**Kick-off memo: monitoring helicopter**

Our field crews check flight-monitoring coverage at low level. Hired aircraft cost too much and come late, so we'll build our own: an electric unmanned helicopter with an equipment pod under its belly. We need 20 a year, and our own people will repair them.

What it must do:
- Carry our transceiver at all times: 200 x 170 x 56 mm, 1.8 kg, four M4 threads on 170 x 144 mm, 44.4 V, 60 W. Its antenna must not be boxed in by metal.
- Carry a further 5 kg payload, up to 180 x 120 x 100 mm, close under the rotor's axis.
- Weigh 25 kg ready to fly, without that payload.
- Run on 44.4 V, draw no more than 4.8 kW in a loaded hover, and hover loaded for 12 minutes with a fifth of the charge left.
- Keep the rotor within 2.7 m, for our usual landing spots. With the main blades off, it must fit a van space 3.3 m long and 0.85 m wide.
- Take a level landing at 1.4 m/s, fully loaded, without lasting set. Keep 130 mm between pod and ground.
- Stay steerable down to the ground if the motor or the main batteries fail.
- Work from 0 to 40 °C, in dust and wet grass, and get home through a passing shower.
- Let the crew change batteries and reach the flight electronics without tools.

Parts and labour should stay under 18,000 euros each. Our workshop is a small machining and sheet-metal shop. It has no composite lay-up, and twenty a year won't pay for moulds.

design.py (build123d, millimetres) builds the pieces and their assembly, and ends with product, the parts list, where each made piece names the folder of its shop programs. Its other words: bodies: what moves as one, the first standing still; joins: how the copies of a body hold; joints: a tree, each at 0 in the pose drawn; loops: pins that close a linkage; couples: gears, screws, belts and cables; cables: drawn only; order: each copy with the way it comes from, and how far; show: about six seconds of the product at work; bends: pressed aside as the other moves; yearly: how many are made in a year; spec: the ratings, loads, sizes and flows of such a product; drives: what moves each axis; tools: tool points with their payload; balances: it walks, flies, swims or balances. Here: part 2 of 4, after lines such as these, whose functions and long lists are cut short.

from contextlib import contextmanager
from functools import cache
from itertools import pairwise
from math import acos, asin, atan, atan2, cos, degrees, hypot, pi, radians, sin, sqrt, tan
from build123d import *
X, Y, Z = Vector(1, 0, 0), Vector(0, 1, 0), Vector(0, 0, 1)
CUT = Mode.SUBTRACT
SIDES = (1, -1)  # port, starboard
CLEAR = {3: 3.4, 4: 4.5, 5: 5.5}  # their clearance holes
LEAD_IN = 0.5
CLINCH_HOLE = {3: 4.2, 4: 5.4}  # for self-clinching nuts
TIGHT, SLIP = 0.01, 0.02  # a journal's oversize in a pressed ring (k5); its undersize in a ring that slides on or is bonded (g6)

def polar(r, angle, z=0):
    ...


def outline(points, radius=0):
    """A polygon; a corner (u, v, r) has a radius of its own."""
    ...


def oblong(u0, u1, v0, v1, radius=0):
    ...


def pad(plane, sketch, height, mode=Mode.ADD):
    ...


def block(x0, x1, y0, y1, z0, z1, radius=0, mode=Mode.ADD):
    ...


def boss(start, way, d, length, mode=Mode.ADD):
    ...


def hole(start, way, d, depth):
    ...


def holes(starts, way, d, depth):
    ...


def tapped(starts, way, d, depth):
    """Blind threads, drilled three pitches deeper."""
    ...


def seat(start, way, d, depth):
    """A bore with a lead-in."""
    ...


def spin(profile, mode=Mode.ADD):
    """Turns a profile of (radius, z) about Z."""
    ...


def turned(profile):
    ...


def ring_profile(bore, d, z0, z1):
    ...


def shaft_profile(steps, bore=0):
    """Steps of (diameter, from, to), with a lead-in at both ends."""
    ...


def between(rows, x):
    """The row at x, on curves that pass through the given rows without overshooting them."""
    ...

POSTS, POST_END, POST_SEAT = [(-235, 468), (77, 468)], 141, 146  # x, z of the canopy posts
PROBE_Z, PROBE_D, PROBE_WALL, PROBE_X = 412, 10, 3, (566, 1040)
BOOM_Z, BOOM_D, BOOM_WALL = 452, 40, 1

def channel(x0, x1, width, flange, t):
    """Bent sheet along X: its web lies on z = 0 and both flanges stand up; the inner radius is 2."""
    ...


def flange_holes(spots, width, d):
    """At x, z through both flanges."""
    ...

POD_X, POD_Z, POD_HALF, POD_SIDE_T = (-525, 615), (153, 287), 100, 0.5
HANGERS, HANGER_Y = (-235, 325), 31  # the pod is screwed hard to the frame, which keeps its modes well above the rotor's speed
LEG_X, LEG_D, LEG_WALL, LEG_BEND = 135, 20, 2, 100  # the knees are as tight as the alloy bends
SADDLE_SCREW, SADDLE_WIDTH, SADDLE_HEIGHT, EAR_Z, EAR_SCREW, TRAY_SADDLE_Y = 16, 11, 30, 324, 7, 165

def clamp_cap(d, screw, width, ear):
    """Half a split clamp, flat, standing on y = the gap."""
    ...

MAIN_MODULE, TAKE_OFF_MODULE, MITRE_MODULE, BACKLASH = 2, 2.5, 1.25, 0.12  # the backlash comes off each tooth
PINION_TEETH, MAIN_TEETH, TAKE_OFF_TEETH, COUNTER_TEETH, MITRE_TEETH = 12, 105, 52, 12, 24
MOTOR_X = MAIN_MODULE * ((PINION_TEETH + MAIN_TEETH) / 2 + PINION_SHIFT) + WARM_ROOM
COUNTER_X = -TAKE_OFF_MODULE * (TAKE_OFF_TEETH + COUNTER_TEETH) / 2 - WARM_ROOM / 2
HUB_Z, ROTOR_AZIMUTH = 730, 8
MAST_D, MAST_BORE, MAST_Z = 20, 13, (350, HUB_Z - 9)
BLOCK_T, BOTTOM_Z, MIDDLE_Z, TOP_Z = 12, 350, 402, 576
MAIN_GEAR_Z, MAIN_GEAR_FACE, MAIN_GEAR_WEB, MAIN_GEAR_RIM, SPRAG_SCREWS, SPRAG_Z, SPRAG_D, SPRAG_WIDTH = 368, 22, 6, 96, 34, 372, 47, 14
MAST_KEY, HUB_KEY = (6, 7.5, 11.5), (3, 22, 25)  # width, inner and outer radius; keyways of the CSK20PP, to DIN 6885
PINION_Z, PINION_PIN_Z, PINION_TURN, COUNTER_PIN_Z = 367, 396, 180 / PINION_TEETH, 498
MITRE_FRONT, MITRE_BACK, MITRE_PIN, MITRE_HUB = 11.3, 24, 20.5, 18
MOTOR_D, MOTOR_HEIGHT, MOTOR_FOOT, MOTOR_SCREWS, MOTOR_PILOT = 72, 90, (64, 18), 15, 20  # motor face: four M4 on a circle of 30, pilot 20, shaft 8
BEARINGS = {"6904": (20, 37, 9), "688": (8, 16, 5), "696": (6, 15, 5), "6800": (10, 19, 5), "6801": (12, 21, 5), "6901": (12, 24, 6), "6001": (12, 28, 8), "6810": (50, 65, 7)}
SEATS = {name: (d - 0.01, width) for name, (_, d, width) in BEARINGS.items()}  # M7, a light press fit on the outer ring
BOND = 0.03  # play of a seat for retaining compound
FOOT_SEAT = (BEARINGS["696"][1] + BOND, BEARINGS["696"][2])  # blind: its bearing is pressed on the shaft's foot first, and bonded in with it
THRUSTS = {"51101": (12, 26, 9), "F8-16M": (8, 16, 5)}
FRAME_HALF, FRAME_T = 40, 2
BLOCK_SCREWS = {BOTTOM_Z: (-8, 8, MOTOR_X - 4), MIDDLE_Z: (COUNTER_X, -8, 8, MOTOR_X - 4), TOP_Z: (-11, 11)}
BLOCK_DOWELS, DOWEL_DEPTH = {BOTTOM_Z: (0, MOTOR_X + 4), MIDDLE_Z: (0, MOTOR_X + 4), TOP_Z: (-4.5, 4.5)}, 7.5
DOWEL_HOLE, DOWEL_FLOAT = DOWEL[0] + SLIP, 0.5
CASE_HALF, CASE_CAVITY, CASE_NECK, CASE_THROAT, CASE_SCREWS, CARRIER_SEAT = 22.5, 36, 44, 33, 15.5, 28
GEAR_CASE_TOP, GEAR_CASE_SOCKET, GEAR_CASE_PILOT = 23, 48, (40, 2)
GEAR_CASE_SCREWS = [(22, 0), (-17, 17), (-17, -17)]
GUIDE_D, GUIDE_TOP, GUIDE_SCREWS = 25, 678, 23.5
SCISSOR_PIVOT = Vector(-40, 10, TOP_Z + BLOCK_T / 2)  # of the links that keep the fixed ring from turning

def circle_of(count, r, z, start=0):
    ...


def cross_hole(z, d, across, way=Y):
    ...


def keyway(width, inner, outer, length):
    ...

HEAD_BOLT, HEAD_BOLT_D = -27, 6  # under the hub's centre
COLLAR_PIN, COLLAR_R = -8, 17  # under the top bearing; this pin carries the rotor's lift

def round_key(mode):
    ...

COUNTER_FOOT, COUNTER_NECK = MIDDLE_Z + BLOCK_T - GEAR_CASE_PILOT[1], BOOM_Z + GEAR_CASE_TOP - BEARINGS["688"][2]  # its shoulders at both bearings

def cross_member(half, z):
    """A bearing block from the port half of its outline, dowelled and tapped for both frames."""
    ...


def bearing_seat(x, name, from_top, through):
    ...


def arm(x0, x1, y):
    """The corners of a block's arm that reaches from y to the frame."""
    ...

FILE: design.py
def make_middle_block():
    """Carries the mast's middle bearing and the motor, and is the gear case's floor."""
    with BuildPart() as part:
        cross_member([(COUNTER_X - CASE_HALF, CASE_HALF, 3), *arm(COUNTER_X - 5, COUNTER_X + 5, CASE_HALF), (COUNTER_X + 22, 8, 6), (-30, 8, 12), *arm(-14, 14, 22), (30, 9, 12),
                      (MOTOR_X - 28, 9, 12), *arm(MOTOR_X - 8.5, MOTOR_X + 8.5, 24), (MOTOR_X + 23, 9, 8)], MIDDLE_Z)
        bearing_seat(0, "6904", True, 31)
        hole((COUNTER_X, 0, BLOCK_T), -Z, *GEAR_CASE_PILOT)
        hole((COUNTER_X, 0, COUNTER_FOOT - MIDDLE_Z), -Z, *FOOT_SEAT)
        hole((COUNTER_X, 0, COUNTER_FOOT - MIDDLE_Z), -Z, 11, 6)
        holes([(COUNTER_X + x, y, 0) for x, y in GEAR_CASE_SCREWS], Z, CLEAR[3], BLOCK_T)
        hole((MOTOR_X, 0, 0), Z, MOTOR_PILOT, BLOCK_T)
        holes([p + X * MOTOR_X for p in circle_of(4, MOTOR_SCREWS, 0, 45)], Z, CLEAR[4], BLOCK_T)
    return part.part


def boom_socket(way, length):
    """In a case's neck: one bore centres the bearing carrier's flange and the boom, whose end holds that flange on the shoulder."""
    seat(way * length, -way, BOOM_D + SLIP, length - CARRIER_SEAT)
    hole((0, 0, 0), way, CASE_THROAT, CARRIER_SEAT)


def make_gear_case():
    """About the front mitre pair's apex. It stands on a pilot in the middle block."""
    floor, (pilot, depth) = MIDDLE_Z + BLOCK_T - BOOM_Z, GEAR_CASE_PILOT
    with BuildPart() as part:
        pad(Plane.XY.offset(floor), outline([(-CASE_HALF, -CASE_HALF), (6, -CASE_HALF, 20), (29, 0, 5), (6, CASE_HALF, 20), (-CASE_HALF, CASE_HALF)]), GEAR_CASE_TOP - floor)
        boss((0, 0, floor), -Z, pilot - SLIP, depth - 0.2)
        boss((-CASE_HALF, 0, 0), -X, CASE_NECK, GEAR_CASE_SOCKET - CASE_HALF)
        hole((0, 0, floor - depth), Z, CASE_CAVITY, COUNTER_NECK - COUNTER_FOOT)
        hole((0, 0, GEAR_CASE_TOP), -Z, *SEATS["688"])
        boom_socket(-X, GEAR_CASE_SOCKET)
        hole((-BOOM_END - CARRIER_SCREW, -CASE_HALF, 0), Y, CLEAR[3], 2 * CASE_HALF)
        tapped([(x, y, floor) for x, y in GEAR_CASE_SCREWS], Z, 3, 9)
    return part.part


def make_top_block():
    with BuildPart() as part:
        cross_member([(SCISSOR_PIVOT.X - 6, SCISSOR_PIVOT.Y, 2), (-28, SCISSOR_PIVOT.Y, 6), *arm(-15.5, 15.5, 31), (25, 20, 8)], TOP_Z)
        bearing_seat(0, "6904", False, 31)
        holes(circle_of(4, GUIDE_SCREWS, 0, 45), Z, 3, BLOCK_T)
        tapped([SCISSOR_PIVOT - Z * TOP_Z], -Y, 3, 7)
    return part.part


# ---------------------------------------------------------------- swashplate and servos
SWASH_Z, LIFT, TILT = 630, (-18, 7), 10
SWASH_SEAT = 41.94  # tight on the spherical bearing
FIXED_R, FIXED_ARMS, TURNING_R, TURNING_Z = 58, (0, 120, -120), 50, 15
BALL_HALF, ROD_END_LENGTH, KNUCKLE_LENGTH, LEVER_T, SHOULDER = 5.5, 18, 17, 6, 6.1
DRIVER_Y, DRIVER_BALL_X, DRIVER_ARM, DRIVER_LINK = 15, 45, 56, 47
SERVO_EARS, SERVO_HORN_FACE, SERVO_SPACER = [(u, v) for u in (14, -34) for v in (5, -5)], 18, 15  # standard 40 x 20 case, holes 48 x 10
NUT_PLATE_T = 4
SERVO_Z, HORN, HORN_ANGLE, TAIL_HORN = 545, 28, 11, 16
TAIL_SERVO_X, TAIL_SERVO_Z = -330, 406
SIDE_SERVO_X = FIXED_R * cos(radians(120)) - HORN * cos(radians(HORN_ANGLE))
FRONT_SERVO_X = FIXED_R + HORN * cos(radians(HORN_ANGLE))
INNER_SERVO_Y = FRAME_HALF - SERVO_SPACER
PUSHROD_Y = INNER_SERVO_Y - SERVO_HORN_FACE - BALL_HALF
GUIDE_SPIGOT = 2  # centres the guide in the top block, and ends clear of the mast bearing's turning ring
GUIDE_BORE = 23  # leaves the mast room to bend under cyclic
GUIDE_R, GUIDE_HEIGHT = GUIDE_D / 2 - 0.04, GUIDE_TOP - TOP_Z - BLOCK_T
SWASH_GUIDE = [(GUIDE_BORE / 2, -GUIDE_SPIGOT), (15.45, -GUIDE_SPIGOT), (15.45, 0), (28, 0), (28, 4), (GUIDE_R, 4), (GUIDE_R, GUIDE_HEIGHT - 0.5),
               (GUIDE_R - 0.5, GUIDE_HEIGHT), (GUIDE_BORE / 2, GUIDE_HEIGHT)]


def make_servo_nut_plate():
    """Takes the two screws of a servo's ear, where a spanner has no room."""
    with BuildPart() as part:
        block(-3.6, 4.4, -9.5, 9.5, 0, NUT_PLATE_T, 1.5)
        holes([(0, v, 0) for _, v in SERVO_EARS[:2]], Z, 3, NUT_PLATE_T)
    return part.part


def make_swash_guide():
    with BuildPart() as part:
        spin(SWASH_GUIDE)
        holes(circle_of(4, GUIDE_SCREWS, 0, 45), Z, CLEAR[3], 4)
    return part.part


def spider(d, lugs):
    """A disc with lugs (angle, reach, from, to across), blended in."""
    with BuildSketch() as sketch:
        Circle(d / 2)
        for angle, reach, v0, v1 in lugs:
            add(Rot(Z=angle) * oblong(0, reach, v0, v1))
        fillet([v for v in sketch.vertices() if abs(hypot(v.X, v.Y) - d / 2) < 0.01], 5.5)
    return sketch.sketch


def make_fixed_ring():
    lug = SCISSOR_PIVOT.Y - LEVER_T / 2 - BALL_HALF
    with BuildPart() as part:
        pad(Plane.XY.offset(-5), spider(54, [(a, FIXED_R - BALL_HALF, -5, 5) for a in FIXED_ARMS] + [(180, FIXED_R + 5, -lug, 10 - lug)]), 10)
        boss((0, 0, -10), Z, 54, 17)
        boss((0, 0, 7), Z, BEARINGS["6810"][0] - BOND, 7)
        seat((0, 0, 14), -Z, SWASH_SEAT, 22)
        hole((0, 0, -10), Z, 38, 2)
        for a in FIXED_ARMS:
            tapped([polar(FIXED_R - BALL_HALF, a)], -polar(1, a), 3, 10)
        hole((-FIXED_R, lug, 0), -Y, 3, 10)
    return part.part


def make_turning_ring():
    with BuildPart() as part:
        lug = DRIVER_Y - BALL_HALF
        pad(Plane.XY.offset(10), spider(71, [(a, TURNING_R - BALL_HALF, -5, 5) for a in (90, -90)] + [(0, DRIVER_BALL_X + 5, lug - 10, lug)]), 10)
        boss((0, 0, 7), Z, 71, 3)
        seat((0, 0, 7), Z, BEARINGS["6810"][1] + BOND, BEARINGS["6810"][2])
        hole((0, 0, 7), Z, 58, 13)
        for s in SIDES:
            tapped([(0, s * (TURNING_R - BALL_HALF), TURNING_Z)], -Y * s, 3, 7)
        hole((DRIVER_BALL_X, lug, TURNING_Z), -Y, 3, 10)
    return part.part


def make_driver_arm():
    with BuildPart() as part:
        with BuildSketch():
            with Locations((DRIVER_ARM / 2, 0)):
                SlotCenterToCenter(DRIVER_ARM, 9)
        extrude(amount=LEVER_T)
        hole((0, 0, 0), Z, 4, LEVER_T)
        hole((DRIVER_ARM, 0, 0), Z, 3, LEVER_T)
    return part.part


def make_knuckle():
    """The hinged end of the driver link and of the tail links; the link runs along X."""
    with BuildPart() as part:
        pad(Plane.XY.offset(-LEVER_T / 2), outline([(-4, -4, 3), (KNUCKLE_LENGTH, -4), (KNUCKLE_LENGTH, 4), (-4, 4, 3)]), LEVER_T)
        hole((0, 0, -LEVER_T / 2), Z, 4, LEVER_T)
        tapped([(KNUCKLE_LENGTH, 0, 0)], -X, 3, 10)
    return part.part


# ---------------------------------------------------------------- rotor head
COLLECTIVE, TEETER = 12, 2  # degrees; travel in the dampers
HUB_HALF, HUB_TOP, HUB_BLOCK, HUB_NECK, HUB_BARREL, DAMPER_D, DAMPER_END, SPINDLE_D = 18, 19, -33, -48, 31.5, 22, 32, 12
BLADE_BOLT, ROTOR_RADIUS, BLADE_ROOT, ROOT_PLATE_T = 120, 1200, 18, 1.5
GRIP_START, GRIP_WEB, GRIP_STACK, GRIP_FLAT, GRIP_SLOT, GRIP_CHEEK, ARM_SCREWS, ARM_SEAT = 34, 58, 75.5, 17, 87, 18.5, (44.5, 53.5), 24
SHIM, TEETER_BORE = 0.5, 13.5  # the bore is the spindle's teeter stop
RING_RELIEF = 1  # behind the grip's outer radial bearing, so that the thrust bearing alone takes the blade's pull
BLADE_BOLTS, CHEEK_BUSHES, BUSH_FLANGE = {"Main": 10, "Tail": 5}, {"Main": (13, 16), "Tail": (7, 9)}, 2  # plain shank; seat and flange of its bushes
GRIP_RELIEF = GRIP_STACK - BEARINGS["6001"][2] - RING_RELIEF
MAIN_GRIP = [(12.5, 34), (17, 34), (20, 37), (20, 132), (16, 138), (14.5, 138), (SEATS["6001"][0] / 2, 137.5), (SEATS["6001"][0] / 2, GRIP_RELIEF), (13.05, GRIP_RELIEF),
             (13.05, GRIP_WEB), (7, GRIP_WEB), (7, 41), (9.5, 41), (9.5, 40), (SEATS["6901"][0] / 2, 40), (SEATS["6901"][0] / 2, 34.5)]
HEAD_CAP = [(2.25, 0), (8, 0), (8, 3), (19, 4), (20, 5), (20, 7), (19, 8), (4.25, 8), (4.25, 5), (2.25, 5)]
DAMPER_SPACER = [(6.03, DAMPER_END), (10, DAMPER_END), (10, 33.2), (7.75, 33.2), (7.75, GRIP_START), (6.03, GRIP_START)]
SPINDLE = shaft_profile([(SPINDLE_D, 0.1 - GRIP_STACK, GRIP_STACK - 0.1)])
ROOT_BUSH = shaft_profile([(13.9, -BLADE_ROOT / 2, BLADE_ROOT / 2)], BLADE_BOLTS["Main"])


def make_hub():
    with BuildPart() as part:
        block(-HUB_HALF, HUB_HALF, -HUB_HALF, HUB_HALF, HUB_BLOCK, HUB_TOP)
        boss((0, 0, HUB_NECK), Z, 28, HUB_BLOCK - HUB_NECK)
        boss((-HUB_BARREL, 0, 0), X, 34, 2 * HUB_BARREL)
        seat((0, 0, HUB_NECK), Z, MAST_D, MAST_Z[1] - HUB_Z - HUB_NECK)
        for s in SIDES:
            seat((s * HUB_BARREL, 0, 0), -X * s, DAMPER_D, HUB_BARREL - HUB_HALF)
        hole((-HUB_HALF, 0, 0), X, TEETER_BORE, 2 * HUB_HALF)
        cross_hole(HEAD_BOLT, HEAD_BOLT_D, 2 * HUB_HALF, X)
        hole((0, HUB_HALF, HEAD_BOLT), -Y, 3, 9)
        tapped([(0, 0, HUB_TOP)], -Z, 4, 7)
    return part.part


def make_head_cap():
    return turned(HEAD_CAP)


def make_damper_spacer():
    return turned(DAMPER_SPACER)


def make_spindle():
    with BuildPart() as part:
        spin(SPINDLE)
        for s in SIDES:
            tapped([(0, 0, s * (GRIP_STACK - 0.1))], -Z * s, 8, 17)
    return part.part


def fork(start, gap, radius, cheek, bolt, kind):
    """Slot, flats and bush seats of a grip that lies along Z; the bolt runs along Y."""
    pad(Plane.YZ.offset(-25), outline([(-gap / 2, start, radius), (gap / 2, start, radius), (gap / 2, 150), (-gap / 2, 150)]), 50, CUT)
    for s in SIDES:
        run_out = bolt - BLADE_BOLTS[kind] - radius
        pad(Plane.YZ.offset(-25), outline([(s * cheek, run_out, radius), (s * 30, run_out), (s * 30, 150), (s * cheek, 150)]), 50, CUT)
    cross_hole(bolt, CHEEK_BUSHES[kind][0], 50)


def cheek_bush(kind, cheek, slot):
    """Pressed in from outside, it carries the bolt's shank across the bearing bore, right up to the blade's root plate."""
    (d, flange), bore = CHEEK_BUSHES[kind], BLADE_BOLTS[kind]
    r = d / 2 + TIGHT
    return [(bore / 2, slot / 2), (r - 0.2, slot / 2), (r, slot / 2 + 0.4), (r, cheek), (flange / 2, cheek), (flange / 2, cheek + BUSH_FLANGE), (bore / 2, cheek + BUSH_FLANGE)]


MAIN_BUSH = cheek_bush("Main", GRIP_CHEEK, BLADE_ROOT + 2 * ROOT_PLATE_T)


def make_main_cheek_bush():
    return turned(MAIN_BUSH)


def make_main_grip():
    with BuildPart() as part:
        spin(MAIN_GRIP)
        fork(GRIP_SLOT, BLADE_ROOT + 2 * ROOT_PLATE_T, 7.5, GRIP_CHEEK, BLADE_BOLT, "Main")
        block(GRIP_FLAT, 25, -20, 20, 30, 64, mode=CUT)
        holes([(GRIP_FLAT, 0, z) for z in ARM_SCREWS], -X, 4, 12)
    return part.part


def make_pitch_arm():
    """Flat: its x is the grip's x, its y runs along the grip."""
    face = TURNING_R - BALL_HALF
    with BuildPart() as part:
        pad(Plane.XY.offset(-5), outline([(GRIP_FLAT, 61), (ARM_SEAT, 61, 3), (ARM_SEAT, 38, 5.5), (face, 8, 6), (face, -6, 2), (face - 9, -6, 2), (face - 9, 4, 8), (GRIP_FLAT, 35)]), 10)
        holes([(GRIP_FLAT, z, 0) for z in ARM_SCREWS], X, CLEAR[4], ARM_SEAT - GRIP_FLAT)
        hole((face, 0, 0), -X, 3, 10)
    return part.part


# At 1,300 rpm a blade pulls 7.4 kN: 1.4 MPa in the plates' bond. A tungsten rod in the nose brings the sections' centre of mass to 25 to 26% of the chord
# from 48 to 93% of the radius (the tail blade's outer half to 28%), which keeps flutter above 1.4 times the running speed.
BLADE_TIP = ROTOR_RADIUS - BLADE_BOLT
MAIN_BLADE_ROWS = [  # x from the bolt, leading edge, chord, thickness, twist, rise
    (-26, -22, 45, 38, 0, 0), (26, -22, 45, 35, 0, 0), (120, -26, 72, 15, 2.5, 0), (230, -29, 105, 12.6, 7, 2), (600, -28, 100, 11, 2.5, 10),
    (980, -26, 94, 9, -2, 18), (1045, -16, 78, 7.4, -2.5, 19.3), (BLADE_TIP, 10, 44, 4.6, -2.5, 20)]
MAIN_BLADE_STATIONS = [*range(-26, 290, 26), *range(312, 960, 46), 985, 1010, 1030, 1048, 1065, BLADE_TIP]
TRAILING_EDGE, GLUE_LINE = 1.2, 0.1
WEIGHTS = {"Main": (4.8, 550, 5, (450, -22.5), (1000, -17.5)), "Tail": (2.4, 100, 2.5, (118, -11), (218, -10))}  # diameter, length, groove; x, y of its ends
ROOT_PLATE = [(-21, -9, 8), (-10, -17, 12), (82, -17, 8), (82, 2, 8), (24, 15, 20), (-10, 15, 12), (-21, 9, 8)]


def aerofoil(x, nose, chord, thick, twist, rise):
    """A symmetric four-digit section with a blunt trailing edge; the leading edge points to -Y."""
    def point(k):
        u = 1 - cos(pi / 2 * abs(k) / 10)
        half = 5 * thick * (0.2969 * sqrt(u) - 0.126 * u - 0.3516 * u ** 2 + 0.2843 * u ** 3 - 0.1036 * u ** 4) + u * TRAILING_EDGE / 2
        return Vector(x, nose + u * chord, half if k > 0 else -half).rotate(Axis.X, -twist) + Z * rise
    points = [point(k) for k in range(-10, 11)]
    return Wire([Edge.make_spline(points, parameters=list(range(21))), Edge.make_line(points[-1], points[0])])


def blade(rows, stations, root, flat_end, heel, bore):
    with BuildPart() as part:
        add(Solid.make_loft([aerofoil(*between(rows, x)) for x in stations]))
        for s in SIDES:
            block(-50, flat_end, -60, 90, s * (root / 2 - GLUE_LINE), s * 40, mode=CUT)
        with BuildSketch(Plane.XY.offset(-20)):
            add(oblong(-50, -heel / 4, -60, 60))
            Circle(heel, mode=CUT)
        extrude(amount=40, mode=CUT)
        hole((0, 0, -20), Z, bore, 40)
    return part.part


@cache
def main_blade_blank():
    return blade(MAIN_BLADE_ROWS, MAIN_BLADE_STATIONS, BLADE_ROOT, 125, 24, 14)


def weight_ends(kind):
    """On the sections' chord lines."""
    rows, (_, length, _, *ends) = MAIN_BLADE_ROWS if kind == "Main" else TAIL_BLADE_ROWS, WEIGHTS[kind]
    a, b = (Vector(x, y).rotate(Axis.X, -between(rows, x)[4]) + Z * between(rows, x)[5] for x, y in ends)
    return a, a + (b - a).normalized() * length


def weight_plane(kind):
    a, b = weight_ends(kind)
    return Plane((a + b) / 2, x_dir=b - a, z_dir=(b - a).cross(Y))


def weight_groove(kind, play=0):
    """Round at its bottom and ends, and open to the underside."""
    length, width = WEIGHTS[kind][1], WEIGHTS[kind][2] - play
    with BuildPart() as part:
        with BuildSketch(weight_plane(kind).offset(width / 2)):
            SlotCenterToCenter(length, width)
        extrude(amount=-2.5 * width)
        fillet(part.faces().sort_by(Axis.Z)[-1].edges(), width / 2 - 0.05)
    return part.part


def grooved(kind, blank):
    groove = weight_groove(kind)
    with BuildPart() as part:
        add(blank)
        add(groove, mode=CUT)
    return part.part


def make_main_blade():
    return grooved("Main", main_blade_blank())


def make_groove_filler(kind, blank):
    """Sanded flush over the weight."""
    (d, length, *_), (a, b), groove = WEIGHTS[kind], weight_ends(kind), weight_groove(kind, 0.04)
    with BuildPart() as part:
        add(groove)
        add(blank, mode=Mode.INTERSECT)
        pad(weight_plane(kind).offset(-d / 5), oblong(-length, length, -d, d), d, CUT)
        hole(a, b - a, d + 0.02, length)
    return part.part


def root_plate(corners, t, kind):
    with BuildPart() as part:
        pad(Plane.XY, outline(corners), t)
        hole((0, 0, 0), Z, BLADE_BOLTS[kind], t)
    return part.part


def make_main_root_plate():
    return root_plate(ROOT_PLATE, ROOT_PLATE_T, "Main")


def make_root_bush():
    return turned(ROOT_BUSH)


# ---------------------------------------------------------------- boom and tail
TAIL_X, TAIL_Y, TAIL_RADIUS, TAIL_PITCH = -1650, -112, 270, 5
BOOM_END = 32  # from each mitre pair's apex
BOOM_X = (TAIL_X + BOOM_END, COUNTER_X - BOOM_END)
BOOM_CLAMPS, BOOM_CLAMP_WIDTH, BOOM_CLAMP_SCREW, BOOM_SADDLE_DEPTH, BOOM_CAP_EAR = (-148, -290), 14, 26, 27, 16
BOOM_SADDLE_SCREWS = (-8, -20)
CARRIER_END, CARRIER_SCREW, TUBE_D, TUBE_WALL = 58, 11, 11.9, 0.9  # tube 15/32 x 0.035 in: its bearings are bonded on
# Each end of the torque tube has a hexagon socket that slides on its stub, with 2 of float, so no length of tube or boom loads a bearing or moves a mesh.
STUB_HEXAGON, STUB_END, COUPLING_START, TUBE_END, COUPLING_PIN, COUPLING_END = 8, 72, 60, 74, 84, 92  # across flats; the rest from the apex
TUBE_X = (TAIL_X + TUBE_END, COUNTER_X - TUBE_END)
# The end carriers are turned to suit each tube's bore. Three bearers on O-rings keep the torque tube's whirl well above its speed.
BEARERS, BEARER_RING = (-1245, -870, -495), (34, 2)  # the ring is stretched 2% and squeezed 20%
BEARER_GROOVE = (34.8, 4, 2.65)  # diameter, middle, width
BEARER = [(11, 0), (18.2, 0), (18.7, 0.5), (18.7, 7.5), (18.2, 8), (8.5, 8), (8.5, 5), (SEATS["6801"][0] / 2, 5), (SEATS["6801"][0] / 2, 0.5)]
CARRIER_BORE, CARRIER_FLANGE = SEATS["6801"][0] / 2, BOOM_D / 2
CARRIER = [(11, CARRIER_SEAT), (CARRIER_FLANGE - 0.5, CARRIER_SEAT), (CARRIER_FLANGE, CARRIER_SEAT + 0.5), (CARRIER_FLANGE, BOOM_END), (18.95, BOOM_END), (18.95, 46), (18.45, 46.5), (12.5, 46.5),
           (12.5, CARRIER_END), (11, CARRIER_END), (CARRIER_BORE, CARRIER_END - 0.5), (CARRIER_BORE, CARRIER_END - 5), (9.5, CARRIER_END - 5), (9.5, CARRIER_SEAT + 5),
           (CARRIER_BORE, CARRIER_SEAT + 5), (CARRIER_BORE, CARRIER_SEAT + 0.5)]
# The near bearing is pressed on the stub, and then by its outer ring into the carrier; the far one takes the stub as a sliding fit, with retaining compound
STUB_STEP = CARRIER_SEAT + BEARINGS["6801"][2]
STUB = shaft_profile([(8 - SLIP, 12, MITRE_BACK), (14, MITRE_BACK, CARRIER_SEAT), (12 + TIGHT, CARRIER_SEAT, STUB_STEP), (12 - SLIP, STUB_STEP + 2 * LEAD_IN, CARRIER_END), (9, CARRIER_END, STUB_END)])
COUPLING_BORE, COUPLING_HEXAGON = TUBE_D + 0.1, STUB_HEXAGON + 0.05
COUPLING = [(4, COUPLING_START), (7, COUPLING_START), (7, COUPLING_END), (COUPLING_BORE / 2, COUPLING_END), (COUPLING_BORE / 2, TUBE_END), (4, TUBE_END)]
CASE_DEPTH, CASE_SOCKET, CASE_FLOOR, CASE_CORNER, COVER_T = 24, 58, 17, 12, 3
PINCH_SCREWS, PINCH_Y, PINCH_EAR, PINCH_SLIT = (47.5, 54.5), 26.5, (9, 30.5), (3, 36)  # the ear's half width and top; the slit's width and end
TAIL_HUB_HALF = 8
TAIL_SHAFT = [(6 + TIGHT / 2, -CASE_FLOOR - 5, -CASE_FLOOR), (8 - SLIP, -CASE_FLOOR, MITRE_BACK), (10 - SLIP, MITRE_BACK, -TAIL_Y - TAIL_HUB_HALF),
              (8 - SLIP, -TAIL_Y - TAIL_HUB_HALF, -TAIL_Y + 10)]  # along -Y
RING_Y, YOKE_HINGE_Y, TAIL_ARM, TAIL_ARM_X, SLIDER_TRAVEL = -46, -64, 16.5, 16.5, 5.7
CRANK_OUT, CRANK_Z = 32, 413.5
CRANK_PIVOT = Vector(TAIL_X + CRANK_OUT, RING_Y, CRANK_Z)
PUSHROD_FRONT, PUSHROD_REAR = Vector(TAIL_SERVO_X, PUSHROD_Y, TAIL_SERVO_Z + TAIL_HORN), Vector(CRANK_PIVOT.X, PUSHROD_Y, CRANK_Z + BALL_HALF)
PUSHROD_LENGTH = round((PUSHROD_FRONT - PUSHROD_REAR).length) - 2 * ROD_END_LENGTH - 2
PUSHROD_TUBE, PUSHROD_THREAD = (6, 1.8), 12
RING_FOOT, STUD_HEIGHT, CUP_D = BOOM_Z - CRANK_Z - 4.5, 7.5, 6.5
TAIL_BOLT, TAIL_ROOT, TAIL_START, TAIL_WEB, TAIL_STACK, TAIL_CHEEK = 46, 6, 9, 19, 29.5, 10.7
END_FLOAT = 0.2  # each journal is so much longer than the stack on it: its screw tightens on the hub, not on the balls
TAIL_SHOULDER = TAIL_START - END_FLOAT
TAIL_HUB = shaft_profile([(8 - SLIP, -TAIL_STACK, -TAIL_SHOULDER), (10, -TAIL_SHOULDER, -8), (2 * TAIL_HUB_HALF, -8, 8), (10, 8, TAIL_SHOULDER), (8 - SLIP, TAIL_SHOULDER, TAIL_STACK)])
TAIL_SEAT, TAIL_BORE = SEATS["688"][0] / 2, (BEARINGS["688"][1] + BOND) / 2  # the outer radial bearing has no shoulder: it is bonded where the thrust bearing puts it
TAIL_GRIP = [(8.3, 9), (10.5, 9), (11.5, 10), (11.5, 52), (9.8, 54), (8.3, 54), (TAIL_BORE, 53.7), (TAIL_BORE, TAIL_WEB), (4.5, TAIL_WEB), (4.5, 14.4),
             (6.5, 14.4), (6.5, 14), (TAIL_SEAT, 14), (TAIL_SEAT, 9.3)]
SLIDER_BORE = 10.02
SLIDER = [(SLIDER_BORE / 2, 39.5), (7.25, 39.5), (7.25, 41), (6 + TIGHT / 2, 41), (6 + TIGHT / 2, 51), (6 - SLIP / 2, 52), (6 - SLIP / 2, 67.7), (5.7, 68), (SLIDER_BORE / 2, 68)]  # along -Y
TAIL_BLADE_TIP = TAIL_RADIUS - TAIL_BOLT
TAIL_PLATE, TAIL_PLATE_T = [(-7.2, -3, 3), (-3.5, -7, 4), (34, -7, 3), (34, 7, 3), (-3.5, 7, 4), (-7.2, 3, 3)], 1
TAIL_BUSH = cheek_bush("Tail", TAIL_CHEEK, TAIL_ROOT + 2 * TAIL_PLATE_T)
TAIL_BLADE_ROWS = [(-9, -8, 18, 13, 0, 0), (10, -8, 18, 12, 0, 0), (36, -13, 44, 7, 0, 0), (54, -15, 54, 5.4, 0, 0), (TAIL_BLADE_TIP, -14, 51, 5, 0, 0)]
TAIL_BLADE_STATIONS = [*range(-9, 75, 9), *range(84, 215, 20), TAIL_BLADE_TIP]


def pushrod_at(x):
    return PUSHROD_REAR + (PUSHROD_FRONT - PUSHROD_REAR) * ((x - PUSHROD_REAR.X) / (PUSHROD_FRONT.X - PUSHROD_REAR.X))


def tube(d, wall, z0, z1):
    spin(ring_profile(d - 2 * wall, d, z0, z1))


def make_boom_tube():
    """Along Z, which is the airframe's X; its x points up. Such tubes are carbon"""
    with BuildPart() as part:
        tube(BOOM_D, BOOM_WALL, *BOOM_X)
        for z in (BOOM_X[0] + CARRIER_SCREW, BOOM_X[1] - CARRIER_SCREW):
            cross_hole(z, CLEAR[3], BOOM_D + 2)
    return part.part


def make_torque_tube():
    with BuildPart() as part:
        tube(TUBE_D, TUBE_WALL, *TUBE_X)
        for z in (TAIL_X + COUPLING_PIN, COUNTER_X - COUPLING_PIN):
            cross_hole(z, 3, TUBE_D + 2)
    return part.part


def make_pushrod():
    with BuildPart() as part:
        tube(*PUSHROD_TUBE, 0, PUSHROD_LENGTH)
        hole((0, 0, 0), Z, 3, PUSHROD_THREAD)
        hole((0, 0, PUSHROD_LENGTH), -Z, 3, PUSHROD_THREAD)
    return part.part


def make_bearing_carrier():
    """Along Z from the apex, as are stub and coupling."""
    with BuildPart() as part:
        spin(CARRIER)
        cross_hole(BOOM_END + CARRIER_SCREW, 3, BOOM_D)
    return part.part


def make_tube_bearer():
    d, middle, width = BEARER_GROOVE
    with BuildPart() as part:
        spin(BEARER)
        spin(ring_profile(d, BOOM_D, middle - width / 2, middle + width / 2), CUT)
    return part.part


def make_tube_stub():
    with BuildPart() as part:
        spin(STUB)
        with BuildSketch(Plane.XY.offset(CARRIER_END)):
            Circle(STUB_HEXAGON)
            RegularPolygon(STUB_HEXAGON / 2, 6, major_radius=False, mode=CUT)
        extrude(amount=STUB_END - CARRIER_END, mode=CUT)
        cross_hole(MITRE_PIN, 3, 12)
    return part.part


def make_tube_coupling():
    with BuildPart() as part:
        spin(COUPLING)
        hexagon(COUPLING_START, COUPLING_HEXAGON, TUBE_END - COUPLING_START, CUT)
        cross_hole(COUPLING_PIN, 3, 16)
    return part.part


def make_boom_saddle():
    """Flat, about the boom's axis; its y points up."""
    with BuildPart() as part:
        block(-FRAME_HALF, FRAME_HALF, -BOOM_SADDLE_DEPTH, 0, 0, BOOM_CLAMP_WIDTH)
        hole((0, 0, 0), Z, BOOM_D, BOOM_CLAMP_WIDTH)
        for s in SIDES:
            tapped([(s * BOOM_CLAMP_SCREW, 0, BOOM_CLAMP_WIDTH / 2)], -Y, 4, 10)
            tapped([(s * FRAME_HALF, v, BOOM_CLAMP_WIDTH / 2) for v in BOOM_SADDLE_SCREWS], -X * s, 4, 7.5)
    return part.part


def make_boom_cap():
    with BuildPart() as part:
        clamp_cap(BOOM_D, BOOM_CLAMP_SCREW, BOOM_CLAMP_WIDTH, BOOM_CAP_EAR)
    return part.part


def case_screws(z):
    return [(a * CASE_SCREWS, b * CASE_SCREWS, z) for a in SIDES for b in SIDES]


def make_tail_case():
    """About the apex: Z runs along the tail shaft to starboard, its y points up. Its slit neck clamps the boom."""
    (ear, top), (slit, slit_end) = PINCH_EAR, PINCH_SLIT
    with BuildPart() as part:
        block(-CASE_HALF, CASE_HALF, -CASE_HALF, CASE_HALF, -CASE_DEPTH, CASE_DEPTH)
        fillet(part.edges().filter_by(Axis.Z).group_by(Axis.X)[0], CASE_CORNER)
        pad(Plane.YZ.offset(CASE_HALF), spider(CASE_NECK, [(0, top, -ear, ear)]), CASE_SOCKET - CASE_HALF)
        pad(Plane.XY.offset(-CASE_DEPTH), outline([(0, CASE_HALF), (PINCH_SCREWS[0] - 4, CASE_HALF, 8.5), (PINCH_SCREWS[0] - 4, 40), (0, 40)]), 2 * CASE_DEPTH, CUT)
        seat((0, 0, CASE_DEPTH), -Z, CASE_CAVITY, CASE_DEPTH + CASE_FLOOR)
        hole((0, 0, -CASE_FLOOR), -Z, *FOOT_SEAT)
        hole((0, 0, -CASE_FLOOR), -Z, 11, 5.6)
        boom_socket(X, CASE_SOCKET)
        block(slit_end, CASE_SOCKET, 0, top, -slit / 2, slit / 2, mode=CUT)
        hole((slit_end, 0, 0), Y, slit, top)
        holes([(x, PINCH_Y, 0) for x in PINCH_SCREWS], Z, CLEAR[3], ear)
        holes([(x, PINCH_Y, 0) for x in PINCH_SCREWS], -Z, 3, ear)
        tapped(case_screws(CASE_DEPTH), -Z, 3, 7)
        hole((BOOM_END + CARRIER_SCREW, 0, -CASE_DEPTH), Z, CLEAR[3], 2 * CASE_DEPTH)
    return part.part


def make_tail_cover():
    """Holds the tail shaft's outer bearing, and the bell crank on a post."""
    low = CRANK_Z + 0.05 - BOOM_Z
    with BuildPart() as part:
        pad(Plane.XY.offset(CASE_DEPTH), outline([(-CASE_HALF, -CASE_HALF, CASE_CORNER), (10, -CASE_HALF, 8), (CRANK_OUT - 6, low), (CRANK_OUT + 6, low), (CRANK_OUT + 6, low + 11),
                                                  (CASE_HALF, -10, 8), (CASE_HALF, CASE_HALF, 3), (-CASE_HALF, CASE_HALF, CASE_CORNER)]), COVER_T)
        block(CRANK_OUT - 6, CRANK_OUT + 6, low, low + 11, CASE_DEPTH, 6 - RING_Y)
        boss((0, 0, CASE_DEPTH), Z, 25, 8)
        boss((0, 0, CASE_DEPTH), -Z, CASE_CAVITY - 0.04, 2)
        hole((0, 0, CASE_DEPTH - 2), Z, 24, 2)
        seat((0, 0, CASE_DEPTH), Z, *SEATS["6800"])
        hole((0, 0, CASE_DEPTH), Z, 14, 8)
        holes(case_screws(CASE_DEPTH), Z, CLEAR[3], COVER_T)
        hole((CRANK_OUT, low, -RING_Y), Y, 3, 11)
    return part.part


def make_tail_shaft():
    with BuildPart() as part:
        spin(shaft_profile(TAIL_SHAFT))
        for z in (MITRE_PIN, -TAIL_Y):
            cross_hole(z, 3, 10)
    return part.part


def make_tail_hub():
    with BuildPart() as part:
        spin(TAIL_HUB)
        cross_hole(0, 8, 18, X)
        cross_hole(0, 3, 18)
        for s in SIDES:
            tapped([(0, 0, s * TAIL_STACK)], -Z * s, 5, 10)
    return part.part


def make_tail_grip():
    with BuildPart() as part:
        spin(TAIL_GRIP)
        fork(34, TAIL_ROOT + 2 * TAIL_PLATE_T, 2.7, TAIL_CHEEK, TAIL_BOLT, "Tail")
        block(TAIL_ARM - BALL_HALF, 12, -10, 10, 5, 24, mode=CUT)
        hole((TAIL_ARM - BALL_HALF, 0, TAIL_ARM_X), -X, 3, 7)
    return part.part


def make_tail_cheek_bush():
    return turned(TAIL_BUSH)


@cache
def tail_blade_blank():
    return blade(TAIL_BLADE_ROWS, TAIL_BLADE_STATIONS, TAIL_ROOT, 60, 8.6, BLADE_BOLTS["Tail"] + 0.1)


def make_tail_blade():
    """At 5,630 rpm blade, bolt and grip pull 2.3 kN."""
    return grooved("Tail", tail_blade_blank())


def make_tail_root_plate():
    return root_plate(TAIL_PLATE, TAIL_PLATE_T, "Tail")


def make_tail_slider():
    return turned(SLIDER)


def make_tail_yoke():
    face = TAIL_ARM_X - LEVER_T / 2 - 0.05
    half = [(face, 6, 2), (face, TAIL_ARM + 5, 1), (2, TAIL_ARM + 5, 4)]
    with BuildPart() as part:
        pad(Plane.XY.offset(-YOKE_HINGE_Y - 4), outline(half + [(-u, -v, r) for u, v, r in half]), 8)
        boss((0, 0, 5 - RING_Y), Z, 14.8, RING_Y - YOKE_HINGE_Y - 9)
        seat((0, 0, 5 - RING_Y), Z, 12 + BOND, 20)
        for s in SIDES:
            tapped([(s * face, s * TAIL_ARM, -YOKE_HINGE_Y)], -X * s, 3, 6.5)
    return part.part


def make_pitch_ring():
    with BuildPart() as part:
        pad(Plane.XY.offset(-6), Rot(Z=-90) * spider(26, [(0, RING_FOOT, -4, 4)]), 12)
        seat((0, 0, 6), -Z, BEARINGS["6801"][1] + BOND, 11)
        hole((0, 0, -6), Z, 18, 1)
        tapped([(0, -RING_FOOT, 0)], Y, 3, 7)
    return part.part


def make_bell_crank():
    reach = PUSHROD_Y - RING_Y
    with BuildPart() as part:
        pad(Plane.XY.offset(-LEVER_T), outline([(5, -5, 4.5), (5, reach + 5, 4.5), (-5, reach + 5, 4.5), (-5, 5, 8), (-CRANK_OUT - 5, 5, 4.5), (-CRANK_OUT - 5, -5, 4.5)]), LEVER_T)
        hole((0, 0, 0), -Z, 4, LEVER_T)
        hole((0, reach, 0), -Z, 3, LEVER_T)
        hole((-CRANK_OUT, 0, 0), -Z, CUP_D, LEVER_T)
    return part.part


# ---------------------------------------------------------------- frame
SPACERS = [(-345, 385), (-215, 500), (-130, 356), (165, 505), (-105, 566)]
DECK_X, DECK_Z, DECK_T, DECK_FLANGE, DECK_SCREWS, DECK_ROW = (166, 550), (366, 440), 1, 18, (185, 358, 531), 11
BAYS, BAY_HOLES = (215, 310, 405, 500), (40, 18)
NOSE_BLOCKS = [(585, PROBE_Z), (622, 361)]
RECEIVER_AT = (156, 464)  # it stands upright, under the port hood
TROUGH_AT, TROUGH_SCREW, TROUGH_WALL = (6, 526), 71, 1.5

SERVO_SEATS = [(SIDE_SERVO_X, SERVO_Z, 1), (FRONT_SERVO_X, SERVO_Z, -1), (TAIL_SERVO_X, TAIL_SERVO_Z, 1)]  # x, z, which way the output end points
FRAME_BOTTOM = 344
FRAME_WINDOWS = [
    [(-103, 364), (104, 364), (104, 395), (-103, 395)], [(-60, 422), (70, 422), (70, 522), (-60, 522)], [(84, 422), (150, 422), (150, 492), (126, 522), (84, 522)],
    [(-132, 420), (-74, 420), (-74, 498), (-132, 498)], [(-272, 406), (-166, 406), (-166, 484), (-205, 484), (-215, 452), (-272, 452)],
    [(-358, 428), (-306, 428), (-306, 476), (-358, 472)], [(-24, 532), (58, 532), (58, 558), (-24, 558)],
    [(134, 360), (163, 360), (163, 410), (134, 410)], [(-152, 368), (-115, 368), (-115, 408), (-152, 408)], [(-305, 380), (-232, 362), (-232, 394), (-305, 397)],
    [(162, 444), (206, 444), (174, 490), (162, 490)], [(552, 360), (604, 364), (596, 396), (552, 400)],
    *[[(x - 40, 368), (x + 40, 368), (x + 40, 420), (x - 40, 420)] for x in BAYS]]
HANGER_T, HANGER_SCREWS = 8, (EAR_Z, EAR_Z + 13)
FRAME_SCREWS = {  # x, z and thread of the screws that hold each kind of cross member
    "blocks": [(x, z + BLOCK_T / 2, 4) for z, xs in BLOCK_SCREWS.items() for x in xs],
    "spacers": [(x, z, 4) for x, z in SPACERS],
    "boom": [(x, BOOM_Z + v, 4) for x in BOOM_CLAMPS for v in BOOM_SADDLE_SCREWS],
    "nose": [(x + s * 6, z, 3) for x, z in NOSE_BLOCKS for s in SIDES],
    "gear": [(x + s * EAR_SCREW, EAR_Z, 4) for x in (LEG_X, -LEG_X) for s in SIDES],
    "hangers": [(x, z, 4) for x in HANGERS for z in HANGER_SCREWS],
    "decks": [(x, z - DECK_ROW, 3) for z in DECK_Z for x in DECK_SCREWS]}
FRAME_DOWELS, FRAME_SLOTS = ([(xs[k], z + BLOCK_T / 2) for z, xs in BLOCK_DOWELS.items()] for k in (0, 1))


def frame_screws():
    return [row for rows in FRAME_SCREWS.values() for row in rows]


def make_side_frame():
    """Flat: its y is the airframe's Z. Such plates are carbon"""
    ears = [p for x in sorted((LEG_X, -LEG_X, *HANGERS)) for p in ((x - 22, FRAME_BOTTOM), (x - 14, EAR_Z - 7), (x + 14, EAR_Z - 7), (x + 22, FRAME_BOTTOM))]
    with BuildPart() as part:
        pad(Plane.XY, outline([(-380, 388), *ears, (560, FRAME_BOTTOM), (636, 351), (636, 374), (598, 424), (548, 440), (230, 440), (200, 484), (176, 514), (128, 566),
                               (76, 570), (24, TOP_Z + BLOCK_T + 2), (-18, TOP_Z + BLOCK_T + 2), (-32, 576), (-114, 574), (-150, 514), (-222, 512), (-380, 482)], 5), FRAME_T)
        for window in FRAME_WINDOWS:
            pad(Plane.XY, outline(window, 7), FRAME_T, CUT)
        for x, z, way in SERVO_SEATS:
            block(x + way * 10.3, x - way * 30.3, z - 10.3, z + 10.3, 0, FRAME_T, mode=CUT)
            holes([(x + way * u, z + v, 0) for u, v in SERVO_EARS], Z, CLEAR[3], FRAME_T)
        holes([(RECEIVER_AT[0], RECEIVER_AT[1] + s * 28, 0) for s in SIDES] + [(TROUGH_AT[0] + s * TROUGH_SCREW, TROUGH_AT[1], 0) for s in SIDES], Z, CLEAR[3], FRAME_T)
        for size in (3, 4):
            holes([(x, z, 0) for x, z, d in frame_screws() + [(*p, 4) for p in POSTS] if d == size], Z, CLEAR[size], FRAME_T)
        holes([(x, z, 0) for x, z in FRAME_DOWELS], Z, DOWEL_HOLE, FRAME_T)
        with BuildSketch():
            with Locations(*FRAME_SLOTS):
                SlotCenterToCenter(2 * DOWEL_FLOAT, DOWEL_HOLE)
        extrude(amount=FRAME_T, mode=CUT)
        hole((0, TOP_Z + COLLAR_PIN, 0), Z, CLEAR[5], FRAME_T)  # for the speed pickup
    return part.part


def make_lead_trough():
    """Keeps the leads off the take-off gear. About the middle between its screws, with its back on y = 0."""
    t, width, floor, lip = TROUGH_WALL, 23, -29.5, -12
    with BuildPart() as part:
        pad(Plane.YZ.offset(-TROUGH_SCREW - 5), outline([(0, 5), (0, floor, 3), (width, floor, 3), (width, lip), (width - t, lip), (width - t, floor + t, t), (t, floor + t, t), (t, 5)]), 2 * TROUGH_SCREW + 10)
        holes([(s * TROUGH_SCREW, 0, 0) for s in SIDES], Y, CLEAR[3], t)
    return part.part


def pillar_profile(length):
    return shaft_profile([(PILLAR_D, 0, length)])


def pillar(length):
    with BuildPart() as part:
        spin(pillar_profile(length))
        tapped([(0, 0, 0)], Z, 4, 10)
        tapped([(0, 0, length)], -Z, 4, 10)
    return part.part


PILLAR_D, SPACER_LENGTH, POST_LENGTH = 8, 2 * FRAME_HALF, POST_END - FRAME_HALF - FRAME_T


def make_frame_spacer():
    return pillar(SPACER_LENGTH)


def make_canopy_post():
    return pillar(POST_LENGTH)


def bay_holes(x):
    return [(x + a * BAY_HOLES[0], b * BAY_HOLES[1]) for a in SIDES for b in SIDES]


def make_deck():
    with BuildPart() as part:
        channel(*DECK_X, 2 * FRAME_HALF, DECK_FLANGE, DECK_T)
        flange_holes([(x, DECK_ROW) for x in DECK_SCREWS], 2 * FRAME_HALF, CLINCH_HOLE[3])
        for x in BAYS:
            holes([(u, v, 0) for u, v in bay_holes(x)], Z, CLINCH_HOLE[3], DECK_T)
            block(x - 28, x + 28, -14, 14, 0, DECK_T, 8, CUT)
    return part.part


def make_pod_hanger():
    """Flat, across the frames: its y points up from the pod's top."""
    heights = [z - POD_Z[1] for z in HANGER_SCREWS]
    top = heights[1] + 5
    with BuildPart() as part:
        block(-FRAME_HALF, FRAME_HALF, 0, top, 0, HANGER_T)
        block(-26.5, 26.5, 6, top - 6, 0, HANGER_T, 6, CUT)
        tapped([(s * HANGER_Y, 0, HANGER_T / 2) for s in SIDES], Y, 4, 11)
        for s in SIDES:
            tapped([(s * FRAME_HALF, y, HANGER_T / 2) for y in heights], -X * s, 4, 7.5)
    return part.part


def make_nose_block():
    """Along Z, which is the airframe's X; one holds the probe, one the camera."""
    quarter = [(FRAME_HALF, 4), (9, 4, 3.5), (9, 9)]
    half = quarter + [(-p[0], *p[1:]) for p in quarter[::-1]]
    with BuildPart() as part:
        pad(Plane.XY.offset(-11), outline(half + [(-p[0], -p[1], *p[2:]) for p in half]), 22)
        seat((0, 0, 11), -Z, PROBE_D + 0.1, 22)
        holes([(0, -9, s * 6) for s in SIDES], Y, 3, 18)
        for s in SIDES:
            tapped([(s * FRAME_HALF, 0, z) for z in (-6, 6)], -X * s, 3, 8)
    return part.part


BOARD_SIZE, BOARD_T, BOARD_STANDOFF = (90, 60), 1.6, 8
BOARD_PLUGS = {"regulator": (-33, 7), "backup": (-33, -7), "front servo": (-16, 21), "starboard servo": (-3, 21), "port servo": (10, 21), "tail servo": (23, 21),
               "autopilot": (38, 0), "port lamp": (-6, -22), "starboard lamp": (6, -22)}


def make_servo_power_board():
    with BuildPart() as part:
        block(-BOARD_SIZE[0] / 2, BOARD_SIZE[0] / 2, -BOARD_SIZE[1] / 2, BOARD_SIZE[1] / 2, 0, BOARD_T)
        holes([(x, y, 0) for x, y in bay_holes(0)], Z, 3.2, BOARD_T)
    return part.part


# ---------------------------------------------------------------- probe
PROBE_COVER = [(0, 12), (3, 12), (4, 11), (4, 3), (6.5, 2), (6.5, -8), (5.05, -8), (5.05, 0), (0, 0)]
COVER_EYE, RING_R, EYELET_D, STREAMER_SIZE = 7, 10, 5, (25, 124, 1)


def make_probe():
    with BuildPart() as part:
        tube(PROBE_D, PROBE_WALL, *PROBE_X)
    return part.part


def make_probe_cover():
    with BuildPart() as part:
        spin(PROBE_COVER)
        cross_hole(COVER_EYE, 3.2, 10)
    return part.part


def make_streamer():
    width, length, t = STREAMER_SIZE
    with BuildPart() as part:
        block(-width / 2, width / 2, 6 - length, 6, 0, t, 2)
        hole((0, 0, 0), Z, EYELET_D, t)
    return part.part


# ---------------------------------------------------------------- bought parts, modelled simply
HEADS = {"ISO4762": {3: (5.5, 3, 2.5), 4: (7, 4, 3), 5: (8.5, 5, 4), 8: (13, 8, 6)}, "ISO7380": {3: (5.7, 1.65, 2), 4: (7.6, 2.2, 2.5)},
         "TAPPING": {2.2: (4.2, 1.8, 1.6), 2.9: (5.5, 2.4, 2)}}  # head diameter, height, key
THIN_NUT, CLINCH_NUTS = (5.5, 1.5, 1.5), {3: (6.3, 1.5), 4: (7.9, 2)}
NUTS = {3: (5.5, 2.4, 4), 4: (7, 3.2, 5), 5: (8, 4.7, 6.2), 8: (13, 6.8, 9.2)}  # across flats, hexagon, height
SHOULDER_SCREWS = {"10x40": (10, 40, 8, 13, 16, 7, 38), "6x35": (6, 35, 5, 9.5, 10, 4.5, 11), "5x25": (5, 25, 4, 7, 9, 4, 6)}  # ISO 7379: shank, thread, head; grams
ROD_END_BALL, BUCKLE_THREAD, BUCKLES = 4.5, 11.5, {"short": 6, "servo": 38, "pitch": 53}
UNITS = {"Distribution block": (62, 56, 30), "Regulator": (60, 44, 20), "Backup battery": (66, 40, 26), "Modem": (66, 52, 22), "Autopilot": (68, 50, 26)}
BACKUP_PAD_T, SOCKET_DEPTH, SOCKET_FLANGE = 3, 14, 1.2
CONTROLLER, RECEIVER, EAR_T, DAMPER_HEIGHT = (160, 56, 36), (44, 26, 14), 2, 8


def hexagon(z, flats, height, mode=Mode.ADD):
    with BuildSketch() as sketch:
        RegularPolygon(flats / 2, 6, major_radius=False)
    pad(Plane.XY.offset(z), sketch.sketch, height, mode)


def make_screw(standard, d, length):
    head, height, key = HEADS[standard][d]
    crown = [(head / 2, 0.9 * height), (0.45 * head, height)] if standard == "ISO4762" else [(head / 2, 0.2 * height), (0.42 * head, 0.6 * height), (0.27 * head, height)]
    tip = [(0.1 * d, -length), (d / 2, 0.8 * d - length)] if standard == "TAPPING" else [(0.38 * d, -length), (d / 2, 0.12 * d - length)]
    with BuildPart() as part:
        spin([(0, -length), *tip, (d / 2, 0), (head / 2, 0), *crown, (0, height)])
        hexagon(0.45 * height, key, height, CUT)
    return part.part


def make_set_screw(d, length):
    with BuildPart() as part:
        boss((0, 0, 0), -Z, d, length)
        hexagon(-length / 2, d / 2, length / 2, CUT)
    return part.part


def make_nut(d, thin=False):
    flats, low, height = THIN_NUT if thin else NUTS[d]
    with BuildPart() as part:
        hexagon(0, flats, low)
        if height > low:
            boss((0, 0, low), Z, 0.9 * flats, height - low)
        hole((0, 0, 0), Z, d, height)
    return part.part


def make_clinch_nut(d):
    shank, (body, height) = CLINCH_HOLE[d], CLINCH_NUTS[d]
    return turned([(d / 2, -0.9), (shank / 2, -0.9), (shank / 2, 0), (body / 2, 0), (body / 2, height), (d / 2, height)])


def make_o_ring(bore, cord):
    with BuildPart() as part:
        Torus((bore + cord) / 2, cord / 2)
    return part.part


def make_ring(bore, d, z0, z1):
    return turned(ring_profile(bore, d, z0, z1))


def make_shoulder_screw():
    with BuildPart() as part:
        spin([(0, -SHOULDER - 5), (1.5, -SHOULDER - 5), (1.5, -SHOULDER), (1.98, -SHOULDER), (1.98, 0), (3.5, 0), (3.5, 3), (0, 3)])
        hexagon(1.2, 2, 2, CUT)
    return part.part


def make_shoulder_bolt(size):
    d, length, thread_d, thread_length, head, height, _ = SHOULDER_SCREWS[size]
    r, end = (d - SLIP) / 2, -length - thread_length
    with BuildPart() as part:
        spin([(0, end), (thread_d / 2, end), (thread_d / 2, -length), (r, -length), (r, 0), (head / 2, 0), (head / 2, height - 0.5), (head / 2 - 0.5, height), (0, height)])
        hexagon(0.4 * height, d / 2, height, CUT)
    return part.part


def make_sprag_clutch():
    with BuildPart() as part:
        spin(ring_profile(MAST_D, SPRAG_D, 0, SPRAG_WIDTH))
        keyway(MAST_KEY[0], 0, MAST_KEY[2] + 0.1, SPRAG_WIDTH)
        keyway(*HUB_KEY, SPRAG_WIDTH)
    return part.part


def make_mast_key():
    with BuildPart() as part:
        round_key(Mode.ADD)
    return part.part


def make_hub_key():
    width, inner, outer = HUB_KEY
    with BuildPart() as part:
        block(inner, outer, -width / 2, width / 2, SPRAG_Z, SPRAG_Z + SPRAG_WIDTH)
    return part.part


def make_weight(kind):
    return turned(ring_profile(0, WEIGHTS[kind][0], 0, WEIGHTS[kind][1]))


def make_bearing(name, outer):
    """The row of balls is drawn as a rib on the outer ring, in the inner ring's raceway"""
    bore, d, width = BEARINGS[name]
    seat_r, land, play = (d / 2, bore / 2 + 0.19 * (d - bore), 0) if outer else (bore / 2, bore / 2 + 0.16 * (d - bore), 0.05)
    race, low, high = land - 0.08 * (d - bore), 0.3 * width - play, 0.7 * width + play
    return turned([(seat_r, 0), (land, 0), (land, low), (race, low), (race, high), (land, high), (land, width), (seat_r, width)])


def make_thrust(name, housing):
    """The housing washer is drawn with the ball cage."""
    bore, d, height = THRUSTS[name]
    return make_ring(bore + 0.6, d, 0, 0.7 * height) if housing else make_ring(bore, d - 0.4, 0.7 * height, height)


def make_swash_ball(outer):
    with BuildPart() as part:
        if outer:
            Cylinder(21, 16)
            Sphere(17.78, mode=CUT)
        else:
            Sphere(17.75)
            Cylinder(20, 20, mode=Mode.INTERSECT)
            cross_hole(0, GUIDE_D, 40, Z)
    return part.part


def make_rod_end_eye():
    """The bolt runs along X, the shank along Z."""
    with BuildPart() as part:
        boss((-2.2, 0, 0), X, 13, 4.4)
        spin([(0, 5), (2.1, 5), (2.1, 7), (3, 8.5), (3, ROD_END_LENGTH), (0, ROD_END_LENGTH)])
        Sphere(ROD_END_BALL + 0.02, rotation=(0, 90, 0), mode=CUT)
        hole((0, 0, ROD_END_LENGTH), -Z, 3, 9.5)
    return part.part


def make_rod_end_ball():
    with BuildPart() as part:
        Sphere(ROD_END_BALL)
        Cylinder(2.3, 2 * BALL_HALF)
        cross_hole(0, 3.02, 12, Z)
    return part.part


def make_turnbuckle(kind):
    half = BUCKLES[kind] / 2
    with BuildPart() as part:
        Cylinder(2.4, 2 * half)
        Cylinder(1.5, 2 * (half + BUCKLE_THREAD))
    return part.part


def make_ball_stud():
    with BuildPart() as part:
        Sphere(2.5)
        spin([(0, 0), (1.3, 0), (1.3, STUD_HEIGHT - 2), (2.4, STUD_HEIGHT - 2), (2.4, STUD_HEIGHT), (1.5, STUD_HEIGHT), (1.5, STUD_HEIGHT + 5), (0, STUD_HEIGHT + 5)])
    return part.part


def make_ball_cup():
    with BuildPart() as part:
        Cylinder(CUP_D / 2 + 0.04, LEVER_T)
        Sphere(2.52, mode=CUT)
        cross_hole(0, 3.6, LEVER_T, Z)
    return part.part


def make_mitre_gear():
    """Its apex is the origin, its hub points up."""
    r, near = MITRE_MODULE * MITRE_TEETH / 2, 0.7
    virtual = r * sqrt(2)
    base = virtual * cos(radians(20))
    involute = lambda u: sqrt(max(u * u / base ** 2 - 1, 0)) - acos(min(base / u, 1))
    half = lambda h: (virtual + h) * ((pi * MITRE_MODULE / 2 - 0.18) / (2 * virtual) + involute(virtual) - involute(virtual + h))
    cone = lambda h, k: (k * (r + h / sqrt(2)), k * (r - h / sqrt(2)))
    heights = (-1.6 * MITRE_MODULE, -0.6 * MITRE_MODULE, 0.2 * MITRE_MODULE, 0.95 * MITRE_MODULE)
    flank = [(h, -half(h)) for h in heights] + [(h, half(h)) for h in heights[::-1]]
    tooth = Solid.make_loft([Wire.make_polygon([(cone(h, k)[0], k * w, cone(h, k)[1]) for h, w in flank]) for k in (near + 0.01, 0.99)], ruled=True)
    root = -1.3 * MITRE_MODULE
    with BuildPart() as part:
        spin([(4, cone(root, near)[1]), cone(root, near), cone(root, 1), cone(-3, 1), (MITRE_HUB / 2, cone(-3, 1)[1]), (MITRE_HUB / 2, MITRE_BACK - 0.5),
              (6.3, MITRE_BACK - 0.5), (6.3, MITRE_BACK), (4, MITRE_BACK)])
        add([tooth.rotate(Axis.Z, 360 * (k + 0.25) / MITRE_TEETH) for k in range(MITRE_TEETH)])
        cross_hole(MITRE_PIN, 3, MITRE_HUB + 2)
    return part.part


def make_motor_stator():
    (d, foot), pilot = MOTOR_FOOT, (MOTOR_PILOT - SLIP) / 2
    with BuildPart() as part:
        spin([(4.03, -2), (pilot, -2), (pilot, 0), (d / 2, 0), (d / 2, foot), (d / 2 - 1, foot), (d / 2 - 1, MOTOR_HEIGHT - 10), (4.03, MOTOR_HEIGHT - 10)])
        holes(circle_of(4, MOTOR_SCREWS, 0, 45), Z, 4, 10)
    return part.part


def make_motor_rotor():
    """Its top is a fan that draws air through the windings."""
    r, shaft, end, skirt = MOTOR_D / 2, (8 - SLIP) / 2, BOTTOM_Z + 6 - MIDDLE_Z - BLOCK_T, MOTOR_FOOT[1] + 1
    with BuildPart() as part:
        spin([(0, end), (shaft, end), (shaft, MOTOR_HEIGHT - 9.9), (r - 4.5, MOTOR_HEIGHT - 9.9), (r - 4.5, skirt), (r, skirt), (r, MOTOR_HEIGHT - 4), (r - 4, MOTOR_HEIGHT), (0, MOTOR_HEIGHT)])
        holes(circle_of(6, 21, MOTOR_HEIGHT), -Z, 15, 10)
        cross_hole(PINION_PIN_Z - MIDDLE_Z - BLOCK_T, 3, 10)
    return part.part


def make_servo_case():
    with BuildPart() as part:
        block(-30, 10, -10, 10, -27, 11, 1.5)
        block(-37, 17, -9, 9, 0, 2.5, 1)
        holes([(u, v, 0) for u, v in SERVO_EARS], Z, CLEAR[3], 2.5)
        hole((0, 0, 11), -Z, 6.04, 8)
    return part.part


def make_servo_output():
    """A spline of 25 teeth, drawn plain."""
    return turned([(0, 3), (3, 3), (3, 16), (1.5, 16), (1.5, 10), (0, 10)])


def make_servo_horn(reach):
    with BuildPart() as part:
        pad(Plane.XY.offset(13), outline([(-6, -6, 5), (reach + 4, -3.5, 3), (reach + 4, 3.5, 3), (-6, 6, 5)]), SERVO_HORN_FACE - 13)
        hole((0, 0, 13), Z, 6, 3)
        hole((0, 0, 13), Z, 3.2, 5)
        hole((reach, 0, 13), Z, 3, 5)
    return part.part


def boxed(size, spots):
    """A cased unit on a foot plate."""
    length, width, height = size
    with BuildPart() as part:
        block(-length / 2, length / 2, -width / 2, width / 2, 0, height, 3)
        reach, across = (max(abs(p[k]) for p in spots) + 4.5 for k in (0, 1))
        block(-reach, reach, -across, across, 0, EAR_T, 3)
        holes([(x, y, 0) for x, y in spots], Z, CLEAR[3], EAR_T)
    return part.part


def make_backup_battery():
    length, width, height = UNITS["Backup battery"]
    with BuildPart() as part:
        pad(Plane.YZ.offset(-length / 2), oblong(-width / 2, width / 2, BACKUP_PAD_T, BACKUP_PAD_T + height, 2), length)
    return part.part


def make_backup_pad():
    length, width, _ = UNITS["Backup battery"]
    with BuildPart() as part:
        block(-length / 2 - 2, length / 2 + 2, -width / 2 - 2, width / 2 + 2, 0, BACKUP_PAD_T, 3)
    return part.part


def make_unit(name):
    return boxed(UNITS[name], bay_holes(0))


CONTROLLER_HOLES = [(a * ((BAYS[1] - BAYS[0]) / 2 + BAY_HOLES[0]), b * BAY_HOLES[1]) for a in SIDES for b in SIDES]


def make_speed_controller():
    with BuildPart() as part:
        add(boxed(CONTROLLER, CONTROLLER_HOLES))
        for y in range(-21, 22, 7):
            block(-90, 90, y - 2, y + 2, CONTROLLER[2] - 9, CONTROLLER[2], mode=CUT)
    return part.part


def make_receiver():
    return boxed(RECEIVER, [(28, 0), (-28, 0)])


def make_autopilot_damper():
    with BuildPart() as part:
        boss((0, 0, 0), Z, 8, DAMPER_HEIGHT)
        hole((0, 0, DAMPER_HEIGHT), -Z, 3, 5)
        boss((0, 0, 0), -Z, 3, 5)
    return part.part
